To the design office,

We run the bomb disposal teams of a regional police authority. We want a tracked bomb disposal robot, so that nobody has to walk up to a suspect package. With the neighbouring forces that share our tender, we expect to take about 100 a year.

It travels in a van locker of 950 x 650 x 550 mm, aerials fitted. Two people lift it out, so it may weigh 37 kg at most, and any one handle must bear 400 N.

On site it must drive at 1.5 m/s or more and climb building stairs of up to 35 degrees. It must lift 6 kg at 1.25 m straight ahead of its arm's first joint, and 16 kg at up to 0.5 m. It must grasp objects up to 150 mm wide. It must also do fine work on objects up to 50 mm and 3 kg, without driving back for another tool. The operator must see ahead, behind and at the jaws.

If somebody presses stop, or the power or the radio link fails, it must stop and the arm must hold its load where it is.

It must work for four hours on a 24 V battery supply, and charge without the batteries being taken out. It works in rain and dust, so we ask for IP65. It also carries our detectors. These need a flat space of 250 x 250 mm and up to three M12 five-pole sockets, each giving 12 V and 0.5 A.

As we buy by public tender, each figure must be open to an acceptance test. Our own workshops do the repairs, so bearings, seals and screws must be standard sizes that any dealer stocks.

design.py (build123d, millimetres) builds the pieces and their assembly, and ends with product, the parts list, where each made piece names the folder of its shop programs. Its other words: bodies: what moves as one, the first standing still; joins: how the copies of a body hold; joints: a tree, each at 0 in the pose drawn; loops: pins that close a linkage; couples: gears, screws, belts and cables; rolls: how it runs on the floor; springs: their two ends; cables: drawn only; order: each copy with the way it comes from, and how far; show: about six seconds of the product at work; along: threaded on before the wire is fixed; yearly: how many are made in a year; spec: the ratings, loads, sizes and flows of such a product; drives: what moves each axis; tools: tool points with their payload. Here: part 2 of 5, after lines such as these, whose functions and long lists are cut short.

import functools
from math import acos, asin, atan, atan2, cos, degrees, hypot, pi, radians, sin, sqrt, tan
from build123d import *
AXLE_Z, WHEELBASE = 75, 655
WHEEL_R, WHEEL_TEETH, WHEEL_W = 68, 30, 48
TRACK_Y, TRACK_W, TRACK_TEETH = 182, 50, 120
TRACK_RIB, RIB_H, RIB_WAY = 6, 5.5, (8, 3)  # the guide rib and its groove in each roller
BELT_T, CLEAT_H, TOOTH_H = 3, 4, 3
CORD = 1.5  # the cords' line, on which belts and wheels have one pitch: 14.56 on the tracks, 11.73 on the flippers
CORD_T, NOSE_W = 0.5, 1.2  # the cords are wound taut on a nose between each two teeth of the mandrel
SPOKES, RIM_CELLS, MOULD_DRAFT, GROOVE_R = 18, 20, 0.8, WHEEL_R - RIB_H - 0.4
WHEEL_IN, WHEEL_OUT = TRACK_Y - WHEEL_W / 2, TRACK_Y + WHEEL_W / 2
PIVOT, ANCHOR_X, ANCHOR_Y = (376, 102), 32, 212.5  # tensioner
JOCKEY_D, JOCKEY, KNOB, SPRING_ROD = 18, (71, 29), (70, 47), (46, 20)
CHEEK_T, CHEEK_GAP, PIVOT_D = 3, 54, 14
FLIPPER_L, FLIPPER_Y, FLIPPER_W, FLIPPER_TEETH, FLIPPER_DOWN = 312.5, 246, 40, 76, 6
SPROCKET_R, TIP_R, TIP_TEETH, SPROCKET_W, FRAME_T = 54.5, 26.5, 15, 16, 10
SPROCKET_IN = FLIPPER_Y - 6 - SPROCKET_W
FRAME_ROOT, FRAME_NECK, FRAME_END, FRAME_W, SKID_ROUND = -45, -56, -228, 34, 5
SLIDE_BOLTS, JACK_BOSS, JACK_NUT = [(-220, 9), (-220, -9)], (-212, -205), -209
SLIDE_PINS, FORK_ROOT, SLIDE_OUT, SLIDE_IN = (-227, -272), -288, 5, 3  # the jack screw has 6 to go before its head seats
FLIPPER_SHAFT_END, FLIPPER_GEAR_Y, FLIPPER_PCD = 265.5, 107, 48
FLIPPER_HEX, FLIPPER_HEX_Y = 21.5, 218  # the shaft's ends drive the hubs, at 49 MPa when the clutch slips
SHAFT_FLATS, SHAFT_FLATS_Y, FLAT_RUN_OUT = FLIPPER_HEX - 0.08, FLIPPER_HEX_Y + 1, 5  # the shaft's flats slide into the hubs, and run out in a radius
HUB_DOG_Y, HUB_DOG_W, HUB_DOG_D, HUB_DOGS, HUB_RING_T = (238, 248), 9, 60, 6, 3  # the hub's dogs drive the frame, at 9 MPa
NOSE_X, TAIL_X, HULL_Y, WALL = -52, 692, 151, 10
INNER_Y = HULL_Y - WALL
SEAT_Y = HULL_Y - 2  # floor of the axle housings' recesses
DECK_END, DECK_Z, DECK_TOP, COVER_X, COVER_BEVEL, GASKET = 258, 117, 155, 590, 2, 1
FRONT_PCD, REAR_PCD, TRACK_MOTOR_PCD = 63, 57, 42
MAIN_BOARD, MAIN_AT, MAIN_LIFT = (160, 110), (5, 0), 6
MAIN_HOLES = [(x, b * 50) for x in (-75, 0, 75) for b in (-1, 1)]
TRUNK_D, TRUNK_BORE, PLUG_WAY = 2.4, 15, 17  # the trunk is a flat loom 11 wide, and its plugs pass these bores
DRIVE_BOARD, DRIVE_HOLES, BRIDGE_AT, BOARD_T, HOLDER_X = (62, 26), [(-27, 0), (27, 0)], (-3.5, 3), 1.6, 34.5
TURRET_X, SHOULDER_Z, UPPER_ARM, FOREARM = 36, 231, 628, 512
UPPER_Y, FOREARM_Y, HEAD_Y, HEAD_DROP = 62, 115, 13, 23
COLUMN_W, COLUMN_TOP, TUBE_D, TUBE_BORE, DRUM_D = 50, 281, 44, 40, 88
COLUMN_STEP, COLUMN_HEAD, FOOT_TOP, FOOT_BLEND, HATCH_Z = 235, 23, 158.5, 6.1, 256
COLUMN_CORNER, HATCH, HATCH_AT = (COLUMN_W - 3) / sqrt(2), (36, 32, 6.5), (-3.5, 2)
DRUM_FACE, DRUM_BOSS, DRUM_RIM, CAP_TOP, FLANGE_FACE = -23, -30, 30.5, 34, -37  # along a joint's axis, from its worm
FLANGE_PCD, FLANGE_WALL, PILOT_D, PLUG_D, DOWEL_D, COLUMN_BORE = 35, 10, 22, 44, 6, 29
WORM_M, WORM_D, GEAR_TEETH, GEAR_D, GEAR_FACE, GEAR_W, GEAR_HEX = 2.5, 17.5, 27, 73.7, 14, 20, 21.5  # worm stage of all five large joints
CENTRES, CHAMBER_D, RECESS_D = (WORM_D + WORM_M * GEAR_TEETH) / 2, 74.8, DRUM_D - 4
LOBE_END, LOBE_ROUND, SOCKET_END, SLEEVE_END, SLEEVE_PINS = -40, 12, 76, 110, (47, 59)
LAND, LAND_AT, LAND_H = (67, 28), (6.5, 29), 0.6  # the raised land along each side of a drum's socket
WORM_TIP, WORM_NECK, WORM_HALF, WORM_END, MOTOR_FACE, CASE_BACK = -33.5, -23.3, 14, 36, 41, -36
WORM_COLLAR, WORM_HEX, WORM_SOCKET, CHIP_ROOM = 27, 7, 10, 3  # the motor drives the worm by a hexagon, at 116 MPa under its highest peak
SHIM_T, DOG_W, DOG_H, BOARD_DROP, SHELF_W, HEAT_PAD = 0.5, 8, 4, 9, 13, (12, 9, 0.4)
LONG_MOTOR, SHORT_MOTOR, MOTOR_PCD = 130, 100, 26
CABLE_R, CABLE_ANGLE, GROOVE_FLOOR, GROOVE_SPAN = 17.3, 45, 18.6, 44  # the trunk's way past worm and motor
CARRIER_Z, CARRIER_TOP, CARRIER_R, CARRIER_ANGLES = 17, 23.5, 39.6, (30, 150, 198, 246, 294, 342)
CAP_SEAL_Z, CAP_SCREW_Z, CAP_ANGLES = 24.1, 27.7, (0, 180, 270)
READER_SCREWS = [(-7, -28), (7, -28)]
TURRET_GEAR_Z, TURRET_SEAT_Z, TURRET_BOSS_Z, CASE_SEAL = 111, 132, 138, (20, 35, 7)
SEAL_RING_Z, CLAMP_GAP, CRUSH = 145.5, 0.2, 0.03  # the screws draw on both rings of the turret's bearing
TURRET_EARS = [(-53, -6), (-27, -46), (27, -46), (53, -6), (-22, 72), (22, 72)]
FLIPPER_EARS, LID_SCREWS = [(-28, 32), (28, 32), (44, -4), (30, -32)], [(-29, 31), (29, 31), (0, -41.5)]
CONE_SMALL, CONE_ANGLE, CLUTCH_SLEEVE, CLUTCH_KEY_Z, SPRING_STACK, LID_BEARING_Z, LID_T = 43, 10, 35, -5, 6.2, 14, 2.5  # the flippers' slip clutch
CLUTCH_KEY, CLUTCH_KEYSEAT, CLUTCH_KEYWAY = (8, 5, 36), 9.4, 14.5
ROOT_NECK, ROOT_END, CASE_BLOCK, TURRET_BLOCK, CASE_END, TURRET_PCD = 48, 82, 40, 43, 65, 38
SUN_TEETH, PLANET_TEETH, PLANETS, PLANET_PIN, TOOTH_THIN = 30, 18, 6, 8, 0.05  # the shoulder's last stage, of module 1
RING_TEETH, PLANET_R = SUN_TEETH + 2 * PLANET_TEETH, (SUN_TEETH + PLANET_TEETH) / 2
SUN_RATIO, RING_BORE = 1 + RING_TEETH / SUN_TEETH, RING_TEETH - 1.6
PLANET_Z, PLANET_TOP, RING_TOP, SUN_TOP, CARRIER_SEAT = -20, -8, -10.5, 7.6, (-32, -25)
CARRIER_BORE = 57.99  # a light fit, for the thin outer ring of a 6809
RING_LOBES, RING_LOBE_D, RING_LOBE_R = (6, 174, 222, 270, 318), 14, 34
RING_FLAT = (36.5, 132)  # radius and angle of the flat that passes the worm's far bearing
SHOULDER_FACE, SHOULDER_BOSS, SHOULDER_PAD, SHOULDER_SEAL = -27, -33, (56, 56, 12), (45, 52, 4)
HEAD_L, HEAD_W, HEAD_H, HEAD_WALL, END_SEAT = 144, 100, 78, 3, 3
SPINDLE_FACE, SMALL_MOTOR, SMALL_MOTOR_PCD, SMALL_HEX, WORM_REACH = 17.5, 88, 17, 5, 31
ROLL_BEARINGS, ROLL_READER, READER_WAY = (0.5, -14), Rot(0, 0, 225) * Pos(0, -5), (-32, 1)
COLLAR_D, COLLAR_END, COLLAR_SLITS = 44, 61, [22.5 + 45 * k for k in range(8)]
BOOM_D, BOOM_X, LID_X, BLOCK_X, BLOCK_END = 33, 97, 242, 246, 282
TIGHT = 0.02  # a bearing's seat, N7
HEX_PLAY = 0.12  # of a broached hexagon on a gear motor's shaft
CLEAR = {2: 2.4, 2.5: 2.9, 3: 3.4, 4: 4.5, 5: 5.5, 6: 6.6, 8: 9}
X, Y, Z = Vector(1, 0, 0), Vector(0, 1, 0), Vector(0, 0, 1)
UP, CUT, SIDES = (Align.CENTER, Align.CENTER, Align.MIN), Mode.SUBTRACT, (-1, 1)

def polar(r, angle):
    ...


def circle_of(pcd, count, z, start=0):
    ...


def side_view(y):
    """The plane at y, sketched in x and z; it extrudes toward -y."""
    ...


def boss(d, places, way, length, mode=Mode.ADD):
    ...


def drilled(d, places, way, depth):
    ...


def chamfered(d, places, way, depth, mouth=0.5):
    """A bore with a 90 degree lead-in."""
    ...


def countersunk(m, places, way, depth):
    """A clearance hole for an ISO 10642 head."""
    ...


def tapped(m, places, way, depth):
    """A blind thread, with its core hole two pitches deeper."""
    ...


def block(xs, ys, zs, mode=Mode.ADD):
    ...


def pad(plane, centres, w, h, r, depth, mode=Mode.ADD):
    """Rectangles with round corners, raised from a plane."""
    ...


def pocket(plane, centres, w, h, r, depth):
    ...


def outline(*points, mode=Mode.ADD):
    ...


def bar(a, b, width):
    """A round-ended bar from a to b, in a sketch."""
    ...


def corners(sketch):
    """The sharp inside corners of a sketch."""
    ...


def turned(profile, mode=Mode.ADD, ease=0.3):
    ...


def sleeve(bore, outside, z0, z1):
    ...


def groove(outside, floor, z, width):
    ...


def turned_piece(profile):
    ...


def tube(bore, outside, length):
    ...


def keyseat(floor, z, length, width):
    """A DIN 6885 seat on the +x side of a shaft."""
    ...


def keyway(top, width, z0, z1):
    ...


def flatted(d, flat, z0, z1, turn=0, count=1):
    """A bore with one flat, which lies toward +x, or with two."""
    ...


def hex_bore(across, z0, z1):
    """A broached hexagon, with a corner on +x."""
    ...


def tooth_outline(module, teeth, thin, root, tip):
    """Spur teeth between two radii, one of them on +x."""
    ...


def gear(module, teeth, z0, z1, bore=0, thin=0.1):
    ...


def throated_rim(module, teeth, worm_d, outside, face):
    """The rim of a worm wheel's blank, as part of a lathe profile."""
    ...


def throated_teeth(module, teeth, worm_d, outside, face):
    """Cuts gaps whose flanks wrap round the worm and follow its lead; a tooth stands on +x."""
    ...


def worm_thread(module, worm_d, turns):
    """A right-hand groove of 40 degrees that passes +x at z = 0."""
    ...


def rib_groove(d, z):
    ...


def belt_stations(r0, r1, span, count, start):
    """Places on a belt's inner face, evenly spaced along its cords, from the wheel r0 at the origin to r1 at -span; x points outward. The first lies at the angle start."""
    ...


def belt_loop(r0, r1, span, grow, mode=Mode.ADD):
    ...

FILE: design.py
def belt(r0, r1, span, teeth, start, width, rib, rib_h):
    """An endless rubber track: cleats outside, teeth and a guide rib inside, and the print of a winding nose between each two teeth."""
    def toothed(count, profile, land):
        places, edges = belt_stations(r0, r1, span, 2 * count, start), []
        at = lambda k, x, y: (places[k % len(places)] * Pos(x, y, -width / 2)).position
        for k in range(0, len(places), 2):
            *points, b, c = [at(k, *p) for p in profile] + [at(k + 1, *p) for p in land] + [at(k + 2, *profile[0])]
            if len(land) > 1:
                points += [b, c]
            elif (b - points[-1]).cross(c - points[-1]).length < 0.01:
                points.append(c)
            else:
                edges.append(Edge.make_three_point_arc(points[-1], b, c))
            edges += [Edge.make_line(p, q) for p, q in zip(points, points[1:])]
        return Wire(edges)

    with BuildPart() as track:
        cleats = toothed(teeth // 2, [(BELT_T, -4.2), (BELT_T + CLEAT_H, -2.5), (BELT_T + CLEAT_H, 2.5), (BELT_T, 4.2)], [(BELT_T, 0)])
        nose = [(0, -NOSE_W / 2), (CORD, -NOSE_W / 2), (CORD, NOSE_W / 2), (0, NOSE_W / 2)]
        extrude(Face(cleats, [toothed(teeth, [(0, -2.5), (-TOOTH_H, -1.5), (-TOOTH_H, 1.5), (0, 2.5)], nose)]), width, dir=Z)
        with BuildSketch(Plane.XY.offset(-rib / 2)):  # guide rib
            belt_loop(r0, r1, span, CORD + CORD_T)
            belt_loop(r0, r1, span, -rib_h, CUT)
        extrude(amount=rib, dir=Z)
        add(make_cords(r0, r1, span, width), mode=CUT)
    return track.part


def make_cords(r0, r1, span, width):
    """The endless ply that keeps a belt's pitch: one cord, wound side by side on the mandrel's noses."""
    with BuildPart() as ply:
        with BuildSketch(Plane.XY.offset(1 - width / 2)):
            belt_loop(r0, r1, span, CORD + CORD_T / 2)
            belt_loop(r0, r1, span, CORD - CORD_T / 2, CUT)
        extrude(amount=width - 2, dir=Z)
    return ply.part


def make_main_belt():
    return belt(WHEEL_R, WHEEL_R, WHEELBASE, TRACK_TEETH, FLIPPER_DOWN, TRACK_W, TRACK_RIB, RIB_H)


def make_flipper_belt():
    return belt(SPROCKET_R, TIP_R, FLIPPER_L, FLIPPER_TEETH, 0, FLIPPER_W, FRAME_T + 1, TOOTH_H - 0.3)


def sprocket(r, teeth, z0, z1, hub, rim, spokes, spoke_t, sweep, cells=0, parting=None):
    """A toothed wheel with curved spokes between the radii hub and rim; a gap lies on +x. A moulded one has draft from its parting."""
    levels = [(z, abs(z - parting) * tan(radians(MOULD_DRAFT)) if parting else 0) for z in sorted({z0, parting or z0, z1})]
    through = lambda section: Solid.make_loft([Pos(0, 0, z) * section(draft) for z, draft in levels], ruled=True)
    spoke = Edge.make_three_point_arc(polar(hub, 0), polar((hub + rim) / 2, sweep[0]), polar(rim, sweep[1]))

    def window(g):
        rows = []
        for t in (0, 0.5, 1):
            lean = (spoke % t).dot(spoke @ t)
            p = spoke @ t + (spoke % t) * ((2 * t - 1) * g * (spoke @ t).length / lean)
            rows.append((p.length, degrees(atan2(p.Y, p.X)), degrees((spoke_t / 2 - g) / lean)))
        near, far = [(radius, angle + half) for radius, angle, half in rows], [(radius, angle + 360 / spokes - half) for radius, angle, half in rows]
        across = lambda a, b: (a, (a[0], (a[1] + b[1]) / 2), b)
        return Wire([Edge.make_three_point_arc(*(polar(*p) for p in arc)) for arc in (near, across(near[2], far[2]), far[::-1], across(far[0], near[0]))])

    gap = through(lambda g: Wire.make_polygon([(1, -3.9 - g), (1, 3.9 + g), (-TOOTH_H - 0.3 - g, 2 + 0.7 * g), (-TOOTH_H - 0.3 - g, -2 - 0.7 * g)]))
    turned([(0, z0), *((2 * (r - g), z) for z, g in levels), (0, z1)], ease=0)
    with PolarLocations(r, teeth):
        add(gap, mode=CUT)
    with PolarLocations(0, spokes):
        add(through(window), mode=CUT)
    if cells:
        with PolarLocations(rim + 4.6, cells):
            add(through(lambda g: Wire.make_polygon([(2.2 + g, -7.7 - g), (2.2 + g, 7.7 + g), (-2.5 - g, 7.2 + g), (-2.5 - g, -7.2 - g)])), mode=CUT)
    if parting:  # each tooth is cored out
        with PolarLocations(r - 3.1, teeth, 180 / teeth):
            add(through(lambda g: Wire.make_polygon([(1.1 + g, 2 - r / 19 - g), (1.1 + g, r / 19 - 2 + g), (-1.2 - g, r / 19 - 1.4 + g), (-1.2 - g, 1.4 - r / 19 - g)])), mode=CUT)


def hub_socket(z, length):
    faces = []
    for rise in (0, length):
        with BuildSketch(Plane.XY.offset(z + rise)) as sketch:
            RegularPolygon(HUB_FLATS / 2 + 0.05 + abs(rise) * tan(radians(MOULD_DRAFT)), 8, major_radius=False)
        faces.append(sketch.sketch.face())
    loft(faces, ruled=True, mode=CUT)


def make_track_wheel():
    floor, half = 2 * GROOVE_R, TRACK_RIB / 2 + 0.5
    with BuildPart() as wheel:
        sprocket(WHEEL_R, WHEEL_TEETH, WHEEL_IN, WHEEL_OUT, 24.5, 53.2, SPOKES, 2.6, (-9, 3), RIM_CELLS, TRACK_Y)
        turned([(0, WHEEL_IN), (62, WHEEL_IN), (62.7, TRACK_Y), (62, TRACK_Y + 3), (0, TRACK_Y + 3)])  # cup over the axle housing
        turned([(0, WHEEL_IN), (57.7, WHEEL_IN), (57, TRACK_Y), (0, TRACK_Y)], CUT)
        turned(sleeve(floor, 2 * WHEEL_R + 2, TRACK_Y - half, TRACK_Y + half), CUT)
        hub_socket(TRACK_Y, WHEEL_W / 2)
    return wheel.part


def make_drive_sprocket():
    """Turns with the front wheel and drives the flipper belt."""
    with BuildPart() as wheel:
        sprocket(SPROCKET_R, WHEEL_TEETH, SPROCKET_IN, SPROCKET_IN + SPROCKET_W, 34.5, 48, 20, 3, (-3, -12), parting=SPROCKET_IN)
        turned([(95.4, WHEEL_OUT), (98.6, WHEEL_OUT), (99.1, SPROCKET_IN), (94.9, SPROCKET_IN)], ease=0)
        turned([(0, WHEEL_OUT), (48.5, WHEEL_OUT), (49, SPROCKET_IN), (0, SPROCKET_IN)], ease=0)
        turned([(0, SPROCKET_IN + 3), (63, SPROCKET_IN + 3), (63.5, SPROCKET_IN + SPROCKET_W), (0, SPROCKET_IN + SPROCKET_W)], CUT)
        hub_socket(SPROCKET_IN + 3, WHEEL_OUT - SPROCKET_IN - 3)
    return wheel.part


def make_flipper_wheel():
    with BuildPart() as wheel:
        sprocket(SPROCKET_R, WHEEL_TEETH, 0, SPROCKET_W, 27, 46, 20, 3.5, (-3, -19))
        drilled(35, [(0, 0, 0)], Z, SPROCKET_W)
        chamfered(42.3, [(0, 0, 0)], Z, 14)  # epoxy fills what sintering leaves of the gap
    return wheel.part


def make_tip_wheel():
    with BuildPart() as wheel:
        sprocket(TIP_R, TIP_TEETH, 0, SPROCKET_W + 1, 17, 21, 8, 5, (2, 6))
        drilled(22, [(0, 0, 0)], Z, SPROCKET_W)
        chamfered(28.3, [(0, 0, SPROCKET_W + 1)], -Z, 8)
    return wheel.part


# Axle pieces are drawn along z, at their distance from the robot's middle
HUB_FLATS, IDLER_BEARINGS = 41, (172, 207)
REAR_HOUSING = [(42, SEAT_Y), (65.95, SEAT_Y), (65.95, 155), (48, 155), (48, 180), (40, 180), (40, 173), (42, 173)]
FRONT_HOUSING = [(47 - TIGHT, SEAT_Y), (71.95, SEAT_Y), (71.95, 155), (54, 155), (54, 169), (47 - TIGHT, 169)]
REAR_AXLE = [(12, 145), (20, 145), (20, 147.7), (19, 147.7), (19, SEAT_Y), (20, SEAT_Y), (20, 173), (25, 173), (25, TRACK_Y), (19.98, TRACK_Y), (19.98, 202.5), (0, 202.5), (0, 168), (12, 168)]
REAR_HUB = [(20, TRACK_Y), (45, TRACK_Y), (45, WHEEL_OUT + 3), (32, WHEEL_OUT + 3), (32, WHEEL_OUT - 2), (20, WHEEL_OUT - 2)]
IDLER_HUB = [(37 - TIGHT, 172), (46, 172), (46, SPROCKET_IN + 3), (38, SPROCKET_IN + 3), (38, 215), (37 - TIGHT, 214), (37 - TIGHT, 207), (34, 207), (34, 179), (37 - TIGHT, 179)]
SLEEVE_Y, SLEEVE_GLAND = SEAT_Y + 12, 1.4  # the bearing's ring shuts an O-ring into the seal sleeve
SEAL_SLEEVE = [(26.6, SLEEVE_Y), (29.2, SLEEVE_Y), (30, SLEEVE_Y + 1), (30, IDLER_BEARINGS[0] - 1.5), (28.5, IDLER_BEARINGS[0]), (25.05, IDLER_BEARINGS[0]), (25.05, SLEEVE_Y + SLEEVE_GLAND), (26.6, SLEEVE_Y + SLEEVE_GLAND)]
IDLER_SPACER, KEYWAY_END, RUN_OUT_D = sleeve(25.1, 28.5, 179, 207), 164.5, 5
FLIPPER_HUB = [(25.02, 214), (28.5, 214), (28.5, 215), (33, 215), (33, 234), (HUB_DOG_D, 234), (HUB_DOG_D, HUB_DOG_Y[1]), (33, HUB_DOG_Y[1]), (33, 252), (30, 252), (30, FLIPPER_SHAFT_END),
               (22, FLIPPER_SHAFT_END), (22, FLIPPER_HEX_Y + 2), (25.02, FLIPPER_HEX_Y + 2)]
AXLE_CAP = [(0, 250), (16, 250), (16, 262), (13, 262), (13, 266), (33, 266), (33, 276), (0, 276)]
CAP_HEX_Y = 268.5
TIP_AXLE = sleeve(0, 12, -22.8, 22.8)


def axle_housing(profile, pcd, start=0):
    with BuildPart() as housing:
        turned(profile)
        countersunk(3, circle_of(pcd, 4, 155, start), -Z, 6)
    return housing.part


def make_rear_axle_housing():
    return axle_housing(REAR_HOUSING, REAR_PCD, 45)


def make_front_axle_housing():
    return axle_housing(FRONT_HOUSING, FRONT_PCD)


def make_rear_axle():
    with BuildPart() as axle:
        turned(REAR_AXLE)
        drilled(RUN_OUT_D, [(0, 0, KEYWAY_END)], X, 10)  # the keyway's cutter runs out into this hole
        keyway(7.8, 4, 145, KEYWAY_END)
        keyseat(6.5, 192, 16, 6)
        tapped(6, [(0, 0, 202.5)], -Z, 14)
    return axle.part


def flats(count, across, z0, z1):
    """Cuts a round down to a polygon."""
    with BuildSketch(Plane.XY.offset(z0)) as sketch:
        Circle(across)
        RegularPolygon(across / 2, count, major_radius=False, mode=CUT)
    extrude(sketch.sketch, z1 - z0, mode=CUT)


def make_rear_hub():
    with BuildPart() as hub:
        turned(REAR_HUB)
        flats(8, HUB_FLATS, TRACK_Y, WHEEL_OUT)
        keyway(12.8, 6, TRACK_Y, WHEEL_OUT)
    return hub.part


def make_idler_hub():
    with BuildPart() as hub:
        turned(IDLER_HUB)
        flats(8, HUB_FLATS, TRACK_Y, SPROCKET_IN + 3)
    return hub.part


def make_seal_sleeve():
    return turned_piece(SEAL_SLEEVE)


def make_idler_spacer():
    return turned_piece(IDLER_SPACER)


def make_flipper_shaft():
    aside = SHAFT_FLATS / 2 + FLAT_RUN_OUT
    with BuildPart() as shaft:
        Cylinder(12.5, 2 * FLIPPER_SHAFT_END)
        Hole(7)
        for s in SIDES:
            drilled(16, [(0, 0, s * FLIPPER_SHAFT_END)], -s * Z, 20)  # M16
        for angle in (0, 60, 120):
            with BuildSketch(Plane.YZ.rotated((0, 0, angle))):
                for y in (-aside, aside):
                    for s in SIDES:
                        bar((y, s * SHAFT_FLATS_Y), (y, s * FLIPPER_SHAFT_END), 2 * FLAT_RUN_OUT)
            extrude(amount=FLIPPER_HEX, both=True, mode=CUT)
        keyseat(CLUTCH_KEYSEAT, CLUTCH_KEY_Z - FLIPPER_GEAR_Y, CLUTCH_KEY[2], CLUTCH_KEY[0])
    return shaft.part


def hub_dogs(play=0):
    """The star by which a flipper's hub drives its frame."""
    with BuildSketch() as star:
        Circle(18 + play)
        with PolarLocations(FLIPPER_PCD / 2, HUB_DOGS):
            Rectangle(20, HUB_DOG_W + 2 * play)
        Circle(HUB_DOG_D / 2 + play, mode=Mode.INTERSECT)
        fillet(corners(star), 3.2 - play)
    return star.sketch


def make_flipper_hub():
    low, high = HUB_DOG_Y
    star = hub_dogs()
    with BuildPart() as hub:
        turned(FLIPPER_HUB)
        with BuildSketch(Plane.XY.offset(low)):
            Circle(HUB_DOG_D / 2)
            add(star, mode=CUT)
        extrude(amount=high - low, mode=CUT)
        hex_bore(FLIPPER_HEX, FLIPPER_HEX_Y, FLIPPER_SHAFT_END)
        tapped(3, circle_of(FLIPPER_PCD, HUB_DOGS, high), -Z, 10)
    return hub.part


def make_hub_ring():
    """Seats on the hub's dogs and shuts the frame in, so that no screw bears on plastic."""
    with BuildPart() as ring:
        Cylinder(HUB_DOG_D / 2, HUB_RING_T, align=UP)
        Hole(17)
        countersunk(3, circle_of(FLIPPER_PCD, HUB_DOGS, HUB_RING_T), -Z, HUB_RING_T)
    return ring.part


def make_axle_cap():
    with BuildPart() as cap:
        turned(AXLE_CAP)
        flats(6, 28, CAP_HEX_Y, 276)
    return cap.part


def make_flipper_frame():
    """A tapered web with chevron ribs, and a gusseted skid under each run of the belt."""
    edge = lambda x: SPROCKET_R - TOOTH_H - 0.5 + (SPROCKET_R - TIP_R) * x / FLIPPER_L
    band = lambda s, a, b, end: outline((FRAME_ROOT, s * (edge(FRAME_ROOT) - a)), (end, s * (edge(end) - a)), (end, s * (edge(end) - b)), (FRAME_ROOT, s * (edge(FRAME_ROOT) - b)))
    with BuildPart() as frame:
        with BuildSketch():
            outline((0, 38), (FRAME_ROOT, edge(FRAME_ROOT) - 1), (FRAME_END, edge(FRAME_END) - 1), (FRAME_END, 1 - edge(FRAME_END)), (FRAME_ROOT, 1 - edge(FRAME_ROOT)), (0, -38))
            outline((FRAME_END, 24), (FORK_ROOT + 4, 16), (FORK_ROOT + 4, -16), (FRAME_END, -24))  # tongue in the tip slide
        extrude(amount=2, both=True)
        with BuildSketch():
            Circle(42)
            outline((0, 38), *((x, edge(x) - 1) for x in (FRAME_ROOT, FRAME_NECK)), *((x, 1 - edge(x)) for x in (FRAME_NECK, FRAME_ROOT)), (0, -38))  # solid from the hub to the skids
            bar((-30, 0), (-172, 0), 2.5)
            for s in SIDES:
                band(s, 17, 19.5, -172)
                for x in (-64, -102, -140, -172):
                    bar((x, 0), (x + edge(x) - 3, s * (edge(x) - 3)), 2.5)
            with Locations((-191.5, 0)):
                Rectangle(41, 22)
        extrude(amount=FRAME_T / 2, both=True)
        with BuildPart():  # the skids, round at their corners
            with BuildSketch():
                for s in SIDES:
                    band(s, 0, 3, FRAME_END)
            extrude(amount=FRAME_W / 2, both=True)
            pad(Plane.XZ.offset(-SPROCKET_R), [((FRAME_ROOT + FRAME_END) / 2, 0)], FRAME_ROOT - FRAME_END, FRAME_W, SKID_ROUND, 2 * SPROCKET_R, Mode.INTERSECT)
        for x in range(-208, -50, 22):
            with BuildSketch(Plane.YZ.offset(x)):
                for s in SIDES:
                    outline((s * (edge(x) - 2), FRAME_W / 2 - 0.5), (s * (edge(x) - 2), 0.5 - FRAME_W / 2), (s * (edge(x) - 18), -4), (s * (edge(x) - 18), 4))
            extrude(amount=2.5)
        pocket(Plane.XY.offset(-FRAME_T), [(JACK_BOSS[1] + 15.5, 0)], 31, 16, 1, 2 * FRAME_T)
        block((FRAME_END, JACK_BOSS[0]), (-2.5, 2.5), (-3, 3), CUT)
        for places, d, width in ((SLIDE_BOLTS, 4, CLEAR[4]), ([(x, 0) for x in SLIDE_PINS], DOWEL_D, DOWEL_D + 0.4)):
            pocket(Plane.XY.offset(-FRAME_T), [(x + (SLIDE_IN - SLIDE_OUT) / 2, y) for x, y in places], d + SLIDE_IN + SLIDE_OUT, width, d / 2, 2 * FRAME_T)
        block((JACK_NUT - 3.6, JACK_NUT), (-3.7, 3.7), (-FRAME_T, FRAME_T), CUT)
        drilled(CLEAR[4], [(JACK_BOSS[0], 0, 0)], X, 8)
        low, high = (y - FLIPPER_Y for y in HUB_DOG_Y)
        boss(HUB_DOG_D, [(0, 0, low)], Z, high - low)
        extrude(hub_dogs(0.1), FRAME_T, both=True, mode=CUT)
        drilled(HUB_DOG_D + 0.6, [(0, 0, high)], Z, HUB_RING_T)
    return frame.part


def make_tip_slide():
    end = JACK_BOSS[0] - 2
    with BuildPart() as slide:
        with BuildSketch():
            with Locations((-FLIPPER_L, 0)):
                Circle(17)
            outline((-FLIPPER_L, -17), (end, -17), (end, 17), (-FLIPPER_L, 17))
        extrude(amount=FRAME_T / 2, both=True)
        pocket(side_view(17), [(end, 0)], 2 * (end - FORK_ROOT), 4.2, 2.05, 34)
        chamfered(12, [(-FLIPPER_L, 0, FRAME_T / 2)], -Z, FRAME_T)
        drilled(DOWEL_D, [(x, 0, FRAME_T / 2) for x in SLIDE_PINS], -Z, FRAME_T)
        drilled(CLEAR[4], [(x, y, FRAME_T / 2) for x, y in SLIDE_BOLTS], -Z, FRAME_T)
    return slide.part


def tapped_rod(profile, m, depth):
    with BuildPart() as rod:
        turned(profile)
        tapped(m, [(0, 0, profile[0][1])], Z, depth)
        tapped(m, [(0, 0, profile[-1][1])], -Z, depth)
    return rod.part


def make_tip_axle():
    return tapped_rod(TIP_AXLE, 6, 12)


TENSIONER_POST, TENSIONER_ROD = sleeve(0, 8, HULL_Y, ANCHOR_Y), sleeve(0, 8, -CHEEK_GAP / 2, CHEEK_GAP / 2)
TENSIONER_ROLLER, JOCKEY_ROLLER = (sleeve(8.1, d, 0.3 - CHEEK_GAP / 2, CHEEK_GAP / 2 - 0.3) for d in (PIVOT_D, JOCKEY_D))
JOCKEY_ROLLER[2:2] = rib_groove(JOCKEY_D, 0)
GUIDE_KNOB = [(0, 0), (19, 0), (19, 6), (13, 10), (0, 10)]


def make_tensioner_post():
    return tapped_rod(TENSIONER_POST, 4, 11.5)


def make_tensioner_rod():
    return tapped_rod(TENSIONER_ROD, 4, 9)


def make_tensioner_roller():
    return turned_piece(TENSIONER_ROLLER)


def make_jockey_roller():
    return turned_piece(JOCKEY_ROLLER)


def make_guide_knob():
    with BuildPart() as knob:
        turned(GUIDE_KNOB)
        tapped(3, [(0, 0, 0)], Z, 7.8)
    return knob.part


def make_tensioner_cheek():
    with BuildPart() as cheek:
        with BuildSketch() as shape:
            bar((0, 0), JOCKEY, 14)
            bar(JOCKEY, KNOB, 12)
            fillet(corners(shape), 2)
        extrude(amount=CHEEK_T)
        drilled(8.1, [(0, 0)], Z, CHEEK_T)
        drilled(CLEAR[4], [JOCKEY, SPRING_ROD], Z, CHEEK_T)
        drilled(CLEAR[3], [KNOB], Z, CHEEK_T)
    return cheek.part


def make_tensioner_plate():
    with BuildPart() as plate:
        with BuildSketch():
            bar((0, 0), (ANCHOR_X, 0), 14)
        extrude(amount=CHEEK_T)
        drilled(CLEAR[4], [(0, 0), (ANCHOR_X, 0)], Z, CHEEK_T)
    return plate.part


# ---- Worm joints: the output turns about z, and the worm lies along x at y = CENTRES

# Each chamber is packed with polyglycol EP worm-gear grease: friction 0.09 running and 0.14 from rest, so that the stage passes 59% and 48%
DRUM_PINS, CASE_PINS = (0, 70, 110, 180), (0, 70, 110)  # the rows of screws round a sleeve, from +z toward +y
WORM = [(0, WORM_TIP), (10, WORM_TIP), (10, WORM_NECK), (11.4, WORM_NECK), (11.4, -WORM_HALF), (WORM_D + 2 * WORM_M, -WORM_HALF), (WORM_D + 2 * WORM_M, WORM_HALF), (11.4, WORM_HALF),
        (11.4, 22), (19, 22), (19, WORM_COLLAR), (15, WORM_COLLAR), (15, WORM_END), (WORM_HEX + 0.2, WORM_END), *((d, WORM_END - WORM_SOCKET - CHIP_ROOM) for d in (WORM_HEX + 0.2, 0))]
JOINT_MESH = (WORM_M, GEAR_TEETH, WORM_D, GEAR_D, GEAR_FACE)
WORM_WHEEL = [(20.5, -GEAR_W / 2), (31, -GEAR_W / 2), (31, -GEAR_FACE / 2), *throated_rim(*JOINT_MESH), (28, GEAR_FACE / 2), (28, GEAR_W / 2), (20.5, GEAR_W / 2)]
# Two disc springs press the clutch's greased cones into its wheel with 4.7 kN: at friction 0.1 it slips at 120 N m
CONE_LARGE = round(CONE_SMALL + (GEAR_FACE - 2) * tan(radians(CONE_ANGLE)), 2)
CLUTCH_WHEEL = [(CONE_LARGE, -GEAR_FACE / 2), *throated_rim(*JOINT_MESH), (CONE_LARGE, GEAR_FACE / 2), (CONE_SMALL, 1), (CONE_SMALL, -1)]
CLUTCH_HUB = [(25.02, -25), (CLUTCH_SLEEVE, -25), *groove(CLUTCH_SLEEVE, 32.8, -13.5, 3), (CLUTCH_SLEEVE, 1), (CONE_SMALL, 1), (CONE_LARGE, GEAR_FACE / 2), (CONE_LARGE, 9), (CLUTCH_SLEEVE, 9),
              (CLUTCH_SLEEVE, LID_BEARING_Z - 1), (30, LID_BEARING_Z - 1), (30, LID_BEARING_Z), (25.02, LID_BEARING_Z)]
CLUTCH_CONE = [(32, -10), (CONE_LARGE, -10), (CONE_LARGE, -GEAR_FACE / 2), (CONE_SMALL, -1), (32, -1)]
CLUTCH_FLAT, CLUTCH_SPACER = 16, sleeve(25.1, 31, FLIPPER_GEAR_Y - SEAT_Y, -25)
MOTOR_PLATE = [(18.05, WORM_END + SHIM_T), (39.95, WORM_END + SHIM_T), (39.95, MOTOR_FACE + DOG_H), (32.5, MOTOR_FACE + DOG_H), (32.5, MOTOR_FACE), (18.05, MOTOR_FACE)]
MOTOR_SLEEVE = [(32.5, MOTOR_FACE), (39.95, MOTOR_FACE), (39.95, SOCKET_END), (39.7, SOCKET_END + 1), (39.7, SLEEVE_END), (32.5, SLEEVE_END)]
SHAFT_END = [(20, 22), (19, 22), (19, 23.3), (20, 23.3), (20, 26), (17, 26), (TRUNK_BORE, 24)]
JOINT_SHAFT = [(TRUNK_BORE, FLANGE_FACE - 2), (PILOT_D - 0.03, FLANGE_FACE - 2), (PILOT_D - 0.03, FLANGE_FACE), (46, FLANGE_FACE), (46, -31), (28, -31), (28, -22), (25, -22), (25, 9.8), (20, 9.8), *SHAFT_END]
TURRET_SHAFT = [(TRUNK_BORE, -23), (COLUMN_BORE - 0.03, -23), (COLUMN_BORE - 0.03, -21), (58, -21), (58, -16), (28, -16), (28, -10), (25, -10), (25, 9.8), (19, 9.8), (19, 11.3), (20, 11.3), (20, 25), (TRUNK_BORE, 25)]
BEARING_CARRIER = [(42, 10), (48, 10), (48, CARRIER_Z), (RECESS_D - 0.04, CARRIER_Z), (RECESS_D - 0.04, 22), (66, 22), (66, CARRIER_TOP), (40.6, CARRIER_TOP), (37, 23.2), (37, 22), (42, 22)]
CAP_SPIGOT = RECESS_D - 0.1
JOINT_CAP = [(78, 22.3), (CAP_SPIGOT, 22.3), *groove(CAP_SPIGOT, CAP_SPIGOT - 1.5, CAP_SEAL_Z, 1.4), *groove(CAP_SPIGOT, RECESS_D - 2, CAP_SCREW_Z, 2.2), (CAP_SPIGOT, DRUM_RIM), (DRUM_D, DRUM_RIM),
             (DRUM_D, CAP_TOP - 3), (DRUM_D - 6, CAP_TOP), (62, CAP_TOP), (48, CAP_TOP - 2), (0, CAP_TOP - 2), (0, DRUM_RIM), (78, DRUM_RIM)]
ACCESS_PLUG = [(40, -4), (PLUG_D + 0.08, -4), (PLUG_D + 0.08, 0), (47, 0), (47, 0.8), (COLUMN_W, 0.8), (COLUMN_W, 2), (COLUMN_W - 2, 3), (0, 3), (0, 1), (40, 1)]  # a blade under its rim lifts it out
COLUMN_END = TURRET_SEAT_Z + CLAMP_GAP
COLUMN_FOOT = [(COLUMN_BORE, COLUMN_END), (50, COLUMN_END), (50, TURRET_SEAT_Z + 13), (56.05, TURRET_SEAT_Z + 13), (56.05, DECK_TOP + 0.5), (82, DECK_TOP + 0.5), (82, FOOT_TOP), (COLUMN_BORE, FOOT_TOP)]
SEAL_RING = [(56, SEAL_RING_Z), (58.6, SEAL_RING_Z), (60, SEAL_RING_Z + 2), (60, DECK_TOP + 0.5), (56, DECK_TOP + 0.5)]  # hard and plunge ground, with the lead-in of DIN 3760


def pin_way(angle):
    return Vector(0, *polar(1, angle)[::-1])


def sleeve_screws(angle):
    return [Vector(x, CENTRES, 0) + pin_way(angle) * TUBE_D / 2 for x in SLEEVE_PINS]


def make_seal_ring():
    return turned_piece(SEAL_RING)


def make_worm():
    with BuildPart() as worm:
        turned(WORM)
        worm_thread(WORM_M, WORM_D, 5)
        hex_bore(WORM_HEX + HEX_PLAY, WORM_END - WORM_SOCKET, WORM_END)
    return worm.part


def make_worm_wheel():
    with BuildPart() as wheel:
        turned(WORM_WHEEL)
        throated_teeth(*JOINT_MESH)
        add(wheel_recesses(), mode=CUT)
        with BuildSketch():
            RegularPolygon(GEAR_HEX / 2 + 0.015, 6, major_radius=False)
        extrude(amount=GEAR_W, both=True, mode=CUT)
    return wheel.part


def wheel_recesses():
    return [Pos(0, 0, z) * tube(32, 53, 7) for z in (-9, 2)]


def make_clutch_wheel():
    with BuildPart() as wheel:
        turned(CLUTCH_WHEEL)
        throated_teeth(*JOINT_MESH)
    return wheel.part


def make_slip_clutch_hub():
    with BuildPart() as hub:
        turned(CLUTCH_HUB)
        keyway(CLUTCH_KEYWAY, CLUTCH_KEY[0], -25, LID_BEARING_Z)
        for s in SIDES:
            block((-20, 20), (s * CLUTCH_FLAT, s * 20), (-25, 0), CUT)
    return hub.part


def make_slip_clutch_cone():
    with BuildPart() as cone:
        turned(CLUTCH_CONE)
        flatted(CLUTCH_SLEEVE + 0.06, CLUTCH_FLAT + 0.04, -10, 0, 90, 2)
    return cone.part


def make_clutch_spacer():
    return turned_piece(CLUTCH_SPACER)

def trunk_groove(floor):
    """The corners of the trunk's groove, seen along a motor."""
    angles = [180 + CABLE_ANGLE + GROOVE_SPAN * k / 6 for k in range(-3, 4)]
    return [polar(15, angles[0]), *(polar(floor, a) for a in angles), polar(15, angles[-1])]


def make_motor_sleeve():
    """A closed ring that joins a housing to its tube; the motor and its board draw out through it."""
    with BuildPart() as piece:
        turned(MOTOR_SLEEVE)
        for a in DRUM_PINS:
            drilled(3, [(0, 0, z) for z in SLEEVE_PINS], Vector(polar(1, 180 - a)), TUBE_BORE)
        with BuildSketch(Plane.XY.offset(MOTOR_FACE)):
            outline(*trunk_groove(GROOVE_FLOOR + 1))
            Circle(GROOVE_FLOOR, mode=Mode.INTERSECT)
        extrude(amount=SLEEVE_END - MOTOR_FACE, mode=CUT)
        with Locations(Rot(0, 0, 180 + CABLE_ANGLE)):
            block((-DOG_W / 2 - 0.05, DOG_W / 2 + 0.05), (-21, 21), (MOTOR_FACE, MOTOR_FACE + DOG_H + 0.3), CUT)
    return piece.part


def make_motor_plate():
    """Carries the motor and shuts in the worm's bearings; two dogs pass its torque to the sleeve."""
    with BuildPart() as plate:
        turned(MOTOR_PLATE)
        chamfered(CLEAR[3], circle_of(MOTOR_PCD, 4, WORM_END + SHIM_T), Z, MOTOR_FACE - WORM_END - SHIM_T, 1.86)  # the heads lie 0.2 under the face
        pocket(Plane((0, 0, WORM_END), polar(-1, CABLE_ANGLE), Z), [(20, 0)], 9.5, 12.5, 2.2, MOTOR_FACE - WORM_END)
        with Locations(Rot(0, 0, CABLE_ANGLE)):
            for s in SIDES:
                block((s * DOG_W / 2, s * 21), (-21, 21), (MOTOR_FACE, MOTOR_FACE + DOG_H), CUT)
    return plate.part


def worm_lobe():
    """The round-bottomed lobe beside a wheel, and its socket."""
    with BuildPart() as lobe:
        with BuildSketch(Plane.YZ.offset(LOBE_END)):
            bar((0, 0), (CENTRES, 0), TUBE_D)
        extrude(amount=DRUM_D / 2 - 0.5 - LOBE_END)
        fillet(lobe.edges().group_by(Axis.X)[0], LOBE_ROUND)
        split(bisect_by=Plane.XZ, keep=Keep.BOTTOM)
        boss(TUBE_D, [(0, CENTRES, 0)], X, SOCKET_END)
    return lobe.part


def worm_bores(end, rows):
    mouth = [(end, CENTRES, 0)]
    chamfered(TUBE_BORE, mouth, -X, end - WORM_END - 0.3)
    for d, floor in ((32, WORM_NECK), (30, WORM_TIP), (22, WORM_TIP - 0.7)):
        drilled(d, mouth, -X, end - floor)
    for a in rows:
        countersunk(3, sleeve_screws(a), -pin_way(a), 4)


def groove_point(x, r=CABLE_R):
    return x, CENTRES - r * sin(radians(CABLE_ANGLE)), r * cos(radians(CABLE_ANGLE))


def drum(face, boss_face):
    """What the arm's housings share: drum, worm socket and the seats of carrier and cap."""
    with BuildPart() as housing:
        boss(DRUM_D, [(0, 0, face)], Z, DRUM_RIM - face)
        boss(70, [(0, 0, boss_face)], Z, face - boss_face)
        add(worm_lobe())
        for foot, head, width in ((58, 4, 18), (68, -6, 4)):  # gusset and rib from the socket up to the drum
            with BuildSketch():
                outline((foot, CENTRES - 18), (DRUM_D / 2 - 2, CENTRES - 18), (DRUM_D / 2 - 2, head - 6), (DRUM_D / 2 + 2, head + 5))
            extrude(amount=width / 2, both=True)
        pad(Plane.XY.offset(-TUBE_D / 2 - LAND_H), [LAND_AT], *LAND, 3, TUBE_D + 2 * LAND_H)
        chamfered(RECESS_D, [(0, 0, DRUM_RIM)], -Z, DRUM_RIM - CARRIER_Z)
        drilled(CHAMBER_D, [(0, 0, -10.5)], Z, 30)
        worm_bores(SOCKET_END, DRUM_PINS)
        drilled(41.5, [(SOCKET_END, CENTRES, 0)], -X, 1.4)  # the tube's end shuts an O-ring in here
        drilled(12, [groove_point(SOCKET_END, 13.9)], -X, SOCKET_END - 8)
        tapped(2.5, [(*polar(CARRIER_R, a), CARRIER_Z) for a in CARRIER_ANGLES], -Z, 6.5)
        for a in CAP_ANGLES:
            drilled(2, [(*polar(DRUM_D / 2 + 1, a), CAP_SCREW_Z)], Vector(polar(-1, a)), 4)
    return housing.part


def make_joint_housing():
    with BuildPart() as housing:
        add(drum(DRUM_FACE, DRUM_BOSS))
        with BuildSketch(Plane.XY.offset(-10.5)):  # grease pockets
            with PolarLocations(0, 4, 45):
                SlotArc(Edge.make_three_point_arc(*[polar(32, a) for a in (-31, 0, 31)]), 10.4)
        extrude(amount=8.5, dir=-Z, mode=CUT)
        chamfered(47 - TIGHT, [(0, 0, -10.5)], -Z, 11.5)
        chamfered(40, [(0, 0, DRUM_BOSS)], Z, 10)  # DIN 3760 seal seat
    return housing.part


# The shoulder's worm wheel turns a sun; six planets on a carrier that is bolted to the column roll in a ring in the housing.
# Under 165 N m the wheel has 55 N m and 410 MPa on its flanks, the sun 1,080 MPa and the ring 780
PLANET_CARRIER = [(20, FLANGE_FACE), (45, FLANGE_FACE), (45, CARRIER_SEAT[1]), (49, CARRIER_SEAT[1]), (49, CARRIER_SEAT[1] + 0.5), (60, CARRIER_SEAT[1] + 0.5), (60, PLANET_TOP), (20, PLANET_TOP)]
SHOULDER_SPINDLE = [(TRUNK_BORE, FLANGE_FACE - 2), (PILOT_D - 0.03, FLANGE_FACE - 2), (PILOT_D - 0.03, FLANGE_FACE), (20.03, FLANGE_FACE), (20.03, PLANET_Z - 1), (20, PLANET_Z - 0.5),
                    *groove(20, 19, GEAR_W / 2 - 0.65, 1.3), *SHAFT_END]
SUN_GEAR, PLANET_GEAR = sleeve(22, SUN_TEETH + 2, PLANET_Z, SUN_TOP), sleeve(PLANET_PIN + 2, PLANET_TEETH + 2, PLANET_Z, PLANET_TOP)
SHOULDER_WHEEL = [(SUN_TEETH - 1.6, PLANET_TOP + 0.2), (56, PLANET_TOP + 0.2), (56, -GEAR_FACE / 2), *throated_rim(*JOINT_MESH), (53, GEAR_FACE / 2), (53, 1), (SUN_TEETH - 1.6, 1)]


def ring_outline(play=0):
    """The ring gear's rim, whose lobes key it into the housing."""
    with BuildSketch() as rim:
        Circle(CHAMBER_D / 2 - play)
        with Locations(*[Rot(0, 0, a) * Pos(RING_LOBE_R, 0) * Rot(0, 0, 180) for a in RING_LOBES]):
            Circle(RING_LOBE_D / 2 - play)
        fillet(corners(rim), 4.2 + play)
    return rim.sketch


def ring_gaps():
    return tooth_outline(1, RING_TEETH, -TOOTH_THIN, RING_BORE / 2, RING_TEETH / 2 + 1.25)


def sun_spline():
    return tooth_outline(1, SUN_TEETH, 0, SHOULDER_WHEEL[0][0] / 2, SUN_TEETH / 2 + 1.1)


def make_shoulder_housing():
    face, seat = FLANGE_FACE + 0.5, CARRIER_SEAT
    with BuildPart() as housing:
        add(drum(SHOULDER_FACE, SHOULDER_BOSS))
        pad(Plane.XY.offset(face), [(0, 0)], *SHOULDER_PAD, SHOULDER_BOSS - face)
        extrude(Pos(0, 0, PLANET_Z) * ring_outline(), CARRIER_Z - PLANET_Z, dir=Z, mode=CUT)
        drilled(RING_TEETH + 3.5, [(0, 0, PLANET_Z)], -Z, 1)
        drilled(62, [(0, 0, seat[1])], Z, PLANET_Z - seat[1])
        drilled(CARRIER_BORE, [(0, 0, seat[1])], -Z, seat[1] - seat[0])
        drilled(58.6, [(0, 0, seat[1])], -Z, 0.8)  # lead-in
        chamfered(SHOULDER_SEAL[1], [(0, 0, face)], Z, seat[0] - face, 0.3)  # DIN 3760 seal seat
    return housing.part


def make_planet_carrier():
    with BuildPart() as carrier:
        turned(PLANET_CARRIER)
        split(bisect_by=Plane.XY.offset(PLANET_Z), keep=Keep.BOTTOM)
        boss(PLANET_PIN, circle_of(2 * PLANET_R, PLANETS, PLANET_Z), Z, PLANET_TOP - PLANET_Z)
        chamfer(carrier.edges().group_by(Axis.Z)[-1], 0.5)
        tapped(5, circle_of(FLANGE_PCD, 6, FLANGE_FACE), Z, 8)
        drilled(DOWEL_D, circle_of(FLANGE_PCD, 2, FLANGE_FACE, 90), Z, PLANET_Z - FLANGE_FACE)
    return carrier.part


def make_shoulder_spindle():
    return turned_piece(SHOULDER_SPINDLE)


def bushed_gear(teeth, blank):
    (bore, low), (_, high) = blank[0], blank[-1]
    with BuildPart() as wheel:
        gear(1, teeth, low, high, bore + 2, TOOTH_THIN)
        turned(sleeve(bore, bore + 4, low, high))
    return wheel.part


def make_sun_gear():
    return bushed_gear(SUN_TEETH, SUN_GEAR)


def make_planet_gear():
    return bushed_gear(PLANET_TEETH, PLANET_GEAR)


def ring_blank():
    with BuildPart() as blank:
        extrude(Pos(0, 0, PLANET_Z) * ring_outline(0.03), RING_TOP - PLANET_Z, dir=Z)
        drilled(RING_BORE - 0.4, [(0, 0, PLANET_Z)], Z, RING_TOP - PLANET_Z)
        split(bisect_by=Plane(polar(*RING_FLAT), z_dir=polar(*RING_FLAT)), keep=Keep.BOTTOM)
    return blank.part


def make_ring_gear():
    with BuildPart() as ring:
        add(ring_blank())
        extrude(Face(ring_gaps()), -PLANET_Z, dir=-Z, mode=CUT)
    return ring.part


def make_shoulder_wheel():
    """The sun's teeth run through it as a spline, and its face keeps the planets on their pins."""
    with BuildPart() as wheel:
        turned(SHOULDER_WHEEL)
        throated_teeth(*JOINT_MESH)
        extrude(Face(sun_spline()), GEAR_W, both=True, mode=CUT)
    return wheel.part


def make_joint_shaft():
    with BuildPart() as shaft:
        turned(JOINT_SHAFT)
        flats(6, GEAR_HEX, -GEAR_W / 2, GEAR_W / 2)
        drilled(5, circle_of(FLANGE_PCD, 6, FLANGE_FACE), Z, 6)
        drilled(DOWEL_D, circle_of(FLANGE_PCD, 2, FLANGE_FACE, 90), Z, 6)
    return shaft.part


def make_bearing_carrier():
    with BuildPart() as carrier:
        turned(BEARING_CARRIER)
        drilled(CLEAR[2.5], [(*polar(CARRIER_R, a), 22) for a in CARRIER_ANGLES], -Z, 5)
        with BuildSketch(Plane.XY.offset(CARRIER_Z + 2.5)):
            for a in CARRIER_ANGLES:
                bar(polar(CARRIER_R, a), polar(RECESS_D, a), 6.4)
        extrude(amount=3, mode=CUT)
        tapped(2, [(x, y, CARRIER_TOP) for x, y in READER_SCREWS], -Z, 4)
        with BuildSketch(Plane.XY.offset(CARRIER_Z)) as notch:  # the trunk is laid in from the rim, with its plug on
            outline(polar(29, 55), polar(48, 50), polar(48, 95), polar(29, 98))
            fillet(notch.vertices(), 3.2)
        extrude(amount=10, dir=Z, mode=CUT)
    return carrier.part


def make_joint_cap():
    return turned_piece(JOINT_CAP)


def make_access_plug():
    return turned_piece(ACCESS_PLUG)


def case_outline(r, ears, ear_d, end=CASE_BLOCK):
    """A gear case seen along its output: the ring, the worm's block and the ears."""
    top = CENTRES + TUBE_D / 2
    with BuildSketch() as shape:
        Circle(r)
        outline((CASE_BACK, 0), (CASE_BLOCK, 0), (end, 10), (end, top), (CASE_BACK, top))
        for x, y in ears:
            if hypot(x, y) < r + ear_d / 2:
                with Locations(Pos(x, y) * Rot(0, 0, degrees(atan2(-y, -x)))):
                    Circle(ear_d / 2)
            else:
                bar((x / 2, y / 2) if y < CENTRES else (x, CENTRES), (x, y), ear_d)
        fillet(corners(shape), 6.5)
    return shape.sketch


def make_turret_gear_case():
    top, seat = TURRET_GEAR_Z - TURRET_BOSS_Z, TURRET_GEAR_Z - TURRET_SEAT_Z
    with BuildPart() as case:
        extrude(Pos(0, 0, top) * case_outline(45, TURRET_EARS, 15, TURRET_BLOCK), 11, dir=Z)
        extrude(Pos(0, 0, top) * case_outline(CASE_BLOCK, [], 0, TURRET_BLOCK), TUBE_D / 2 - top, dir=Z)
        boss(TUBE_D - 0.02, [(0, CENTRES, 0)], X, CASE_END)
        chamfered(80, [(0, 0, top)], Z, seat - top)
        drilled(CHAMBER_D, [(0, 0, top)], Z, 18 - top)
        _, seat_d, seat_depth = CASE_SEAL
        boss(seat_d + 6, [(0, 0, TUBE_D / 2)], -Z, seat_depth + 1)
        drilled(seat_d - 4, [(0, 0, 0)], Z, TUBE_D)
        chamfered(seat_d, [(0, 0, TUBE_D / 2)], -Z, seat_depth)  # DIN 3760 seal seat
        worm_bores(CASE_END, CASE_PINS)
        drilled(CLEAR[6], [(x, y, top) for x, y in TURRET_EARS], Z, 11)
        drilled(2, [(x, y, TUBE_D / 2) for x, y in READER_SCREWS], -Z, 6)
    return case.part


def make_flipper_gear_case():
    foot = FLIPPER_GEAR_Y - INNER_Y
    with BuildPart() as case:
        extrude(Pos(0, 0, foot) * case_outline(CASE_BLOCK, FLIPPER_EARS[2:], 12), 16, dir=Z)
        extrude(Pos(0, 0, foot) * case_outline(CASE_BLOCK, LID_SCREWS[2:], 8), TUBE_D / 2 - foot, dir=Z)
        boss(TUBE_D - 0.02, [(0, CENTRES, 0)], X, CASE_END)
        block((CASE_BACK, CASE_END), (40, 70), (foot, -TUBE_D / 2), CUT)
        pocket(Plane.XY.offset(12.5), [(-33, 70.5)], 40, 30, 6.5, 10)  # room for the lamp
        boss(41.95, [(0, 0, foot)], -Z, 3)
        chamfered(CHAMBER_D, [(0, 0, TUBE_D / 2)], -Z, TUBE_D / 2 + 17)
        drilled(70, [(0, 0, 0)], -Z, -foot - 3)
        drilled(34, [(0, 0, 0)], -Z, 40)
        worm_bores(CASE_END, CASE_PINS)
        tapped(5, [(x, y, foot) for x, y in FLIPPER_EARS], Z, 11.5)
        tapped(3, [(x, y, TUBE_D / 2) for x, y in LID_SCREWS], -Z, 6.5)
    return case.part


def make_gear_case_lid():
    """Shuts the flippers' gear case and carries their shaft beside the wheel."""
    face = TUBE_D / 2
    with BuildPart() as lid:
        with BuildSketch(Plane.XY.offset(face)) as shape:
            Circle(39.5)
            with Locations(*[Pos(x, y) * Rot(0, 0, degrees(atan2(-y, -x))) for x, y in LID_SCREWS]):
                Circle(4)
            fillet(corners(shape), 4.5)
        extrude(amount=LID_T)
        boss(48, [(0, 0, face)], -Z, face - LID_BEARING_Z)
        turned(sleeve(70, CHAMBER_D - 0.04, face - 3, face), ease=0)
        chamfered(42 - TIGHT, [(0, 0, LID_BEARING_Z)], Z, 9)
        drilled(37, [(0, 0, face)], Z, 4)
        drilled(CLEAR[3], [(x, y, face) for x, y in LID_SCREWS], Z, LID_T)
    return lid.part


def make_turret_shaft():
    with BuildPart() as shaft:
        turned(TURRET_SHAFT)
        flats(6, GEAR_HEX, -GEAR_W / 2, GEAR_W / 2)
        drilled(CLEAR[5], circle_of(TURRET_PCD, 6, -21), Z, 5)
    return shaft.part


def flange_seat(plane, depth):
    """Where a joint's shaft bolts on: the plane lies on the flange and looks into the piece."""
    at = lambda *p: plane.from_local_coords(p)
    drilled(TRUNK_BORE, [at(0, 0, 0)], plane.z_dir, depth)
    chamfered(PILOT_D, [at(0, 0, 0)], plane.z_dir, 2.5)
    drilled(CLEAR[5], [at(*p) for p in circle_of(FLANGE_PCD, 6, 0)], plane.z_dir, depth)
    drilled(DOWEL_D + 0.02, [at(*p) for p in circle_of(FLANGE_PCD, 2, 0, 90)], plane.z_dir, depth)


def blended_post(half, top):
    """A slab 2 x half thick that sweeps out onto the column's foot."""
    with BuildPart() as slab:
        with BuildSketch(Plane.XZ):
            outline((-half - FOOT_BLEND, FOOT_TOP - 1), (half + FOOT_BLEND, FOOT_TOP - 1), (half + FOOT_BLEND, top), (-half - FOOT_BLEND, top))
            with Locations(*[(s * (half + 20), top) for s in SIDES]):
                RectangleRounded(40, 2 * (top - FOOT_TOP), FOOT_BLEND, mode=CUT)
        extrude(amount=COLUMN_W, both=True)
    return slab.part


def make_column():
    half, neck = COLUMN_W / 2, SHOULDER_Z - 28
    with BuildPart() as column:
        add(blended_post(half, neck))
        for angle, across in ((90, half), (45, COLUMN_CORNER), (135, COLUMN_CORNER)):
            add(Rot(0, 0, angle) * blended_post(across, neck), mode=Mode.INTERSECT)
        block((-half, half), (-half, half), (neck, COLUMN_STEP))
        with BuildSketch(Plane.XZ):
            outline((-COLUMN_HEAD, COLUMN_STEP), (COLUMN_HEAD, COLUMN_STEP), (COLUMN_HEAD, COLUMN_TOP - 4), (8, COLUMN_TOP), (-8, COLUMN_TOP), (-COLUMN_HEAD, COLUMN_TOP - 4))
        extrude(amount=half, both=True)
        boss(COLUMN_W - 0.4, [(0, -half, SHOULDER_Z)], -Y, 4)
        turned(COLUMN_FOOT, ease=0)
        drilled(COLUMN_BORE, [(0, 0, COLUMN_END)], Z, SHOULDER_Z - COLUMN_END)
        chamfered(PLUG_D, [(0, -half - 4, SHOULDER_Z)], Y, COLUMN_W + 4 - FLANGE_WALL)
        pocket(Plane.YZ.offset(-COLUMN_HEAD), [(HATCH_AT[0], HATCH_Z + HATCH_AT[1])], *HATCH, 2 * COLUMN_HEAD - 2.5)
        flange_seat(Plane((0, half, SHOULDER_Z), X, -Y), FLANGE_WALL)
        tapped(5, circle_of(TURRET_PCD, 6, COLUMN_END), Z, 13)
    return column.part


def make_column_cover():
    """On the column's front, which lies on z = 0; its spigot points to +z."""
    with BuildPart() as cover:
        pad(Plane.XY, [(0, 0)], COLUMN_W - 3, 40, 2, -2)
        chamfer(cover.edges().group_by(Axis.Z)[0], 1)
        pad(Plane.XY, [HATCH_AT], HATCH[0] - 0.2, HATCH[1] - 0.2, HATCH[2], 2)
    return cover.part


def make_forearm_root():
    """The elbow's axis is y, and the forearm leaves along -x."""
    half = TUBE_D / 2
    with BuildPart() as root:
        with BuildSketch(Plane.XZ):
            Circle(28)
            outline((0, -28), (0, 28), (-32, 24), (-32, -24))
        extrude(amount=half, both=True)
        boss(TUBE_D - 0.2, [(-32, 0, 0)], -X, ROOT_NECK - 32)
        boss(TUBE_BORE - 0.2, [(-ROOT_NECK, 0, 0)], -X, ROOT_END - ROOT_NECK)
        drilled(47, [(0, -half, 0)], Y, 6)
        chamfered(PLUG_D, [(0, half, 0)], -Y, TUBE_D - 6 - FLANGE_WALL)
        flange_seat(Plane((0, 6 - half, 0), X, Y), FLANGE_WALL)
        drilled(32, [(-ROOT_END, 0, 0)], X, ROOT_END - 34)
        drilled(TRUNK_BORE, [(-34, 6, 0)], X, 16)
    return root.part


def make_upper_arm_tube():
    return tube(TUBE_BORE, TUBE_D, UPPER_ARM - 2 * SOCKET_END)


def make_forearm_tube():
    return tube(TUBE_BORE, TUBE_D, FOREARM - SOCKET_END - ROOT_NECK)


def make_board_holder():
    """Sits on a motor's tail, on x = 0, and leads the bridge's heat into the motor's case and so into the link."""
    shelf = -BOARD_DROP - 2.5
    with BuildPart() as holder:
        with BuildSketch(Plane.YZ):
            Circle(15.5)
            with Locations((0, 14)):
                RectangleRounded(12, 28, 4.5, mode=CUT)  # the motor's leads lie in here
        extrude(amount=3)
        block((3, HOLDER_X + DRIVE_BOARD[0] / 2), (-SHELF_W / 2, SHELF_W / 2), (shelf - 2.5, shelf))
        pad(Plane.XY.offset(shelf), [(HOLDER_X + BRIDGE_AT[0], BRIDGE_AT[1] - 1)], *HEAT_PAD[:2], 1, 2.5 - HEAT_PAD[2])
        for x, _ in DRIVE_HOLES:
            block((HOLDER_X + x - 4.5, HOLDER_X + x + 4), (-SHELF_W / 2, SHELF_W / 2), (shelf, -BOARD_DROP))
        drilled(2.5, [(HOLDER_X + x, y, -BOARD_DROP) for x, y in DRIVE_HOLES], -Z, 6)
        drilled(CLEAR[2], [(0, s * 10, 4) for s in SIDES], X, 3)
    return holder.part


def make_heat_pad():
    with BuildPart() as rubber:
        pad(Plane.XY, [(0, 0)], *HEAT_PAD[:2], 1, -HEAT_PAD[2])
    return rubber.part


def circuit_board(size, holes, hole_d):
    with BuildPart() as board:
        Box(*size, BOARD_T, align=UP)
        drilled(hole_d, holes, Z, BOARD_T)
    return board.part


def make_drive_board():
    return circuit_board(DRIVE_BOARD, DRIVE_HOLES, 2.7)


def make_main_board():
    return circuit_board(MAIN_BOARD, MAIN_HOLES, 3.2)


# ---- Head

BRACKET_T, HEAD_SPIGOT = FOREARM_Y + FLANGE_FACE - HEAD_Y - HEAD_W / 2, HEAD_H - 2 * HEAD_WALL - 0.1
HEAD_NOSE = [(42 - TIGHT, -14), (50, -14), (50, -2), (HEAD_SPIGOT, -2), (HEAD_SPIGOT, 0), (128, 0), (128, 4), (70, 12), (42 - TIGHT, 12), (42 - TIGHT, ROLL_BEARINGS[0]), (38, ROLL_BEARINGS[0]), (38, -7), (42 - TIGHT, -7)]
HEAD_TAIL = [(67, -2), (HEAD_SPIGOT, -2), (HEAD_SPIGOT, 0), (128, 0), (128, 3), (COLLAR_D, 26), (COLLAR_D, COLLAR_END), (BOOM_D + 0.2, COLLAR_END), (BOOM_D + 0.2, BOOM_X - HEAD_L / 2), (28, BOOM_X - HEAD_L / 2), (28, 22.5), (42, 22.5), (67, 16)]
ROLL_GEAR_BACK = -25  # the circlip lies on this face, clear of all else
ROLL_SPINDLE = [(22.5, -29.5), (30, -29.5), *groove(30, 28.6, ROLL_GEAR_BACK - 0.8, 1.6), (30, 7.5), (33, 7.5), (35, 9), (35, 12.5), (66, 12.5), (66, SPINDLE_FACE), (12.05, SPINDLE_FACE), (12.05, SPINDLE_FACE - 3), (22.5, SPINDLE_FACE - 3)]
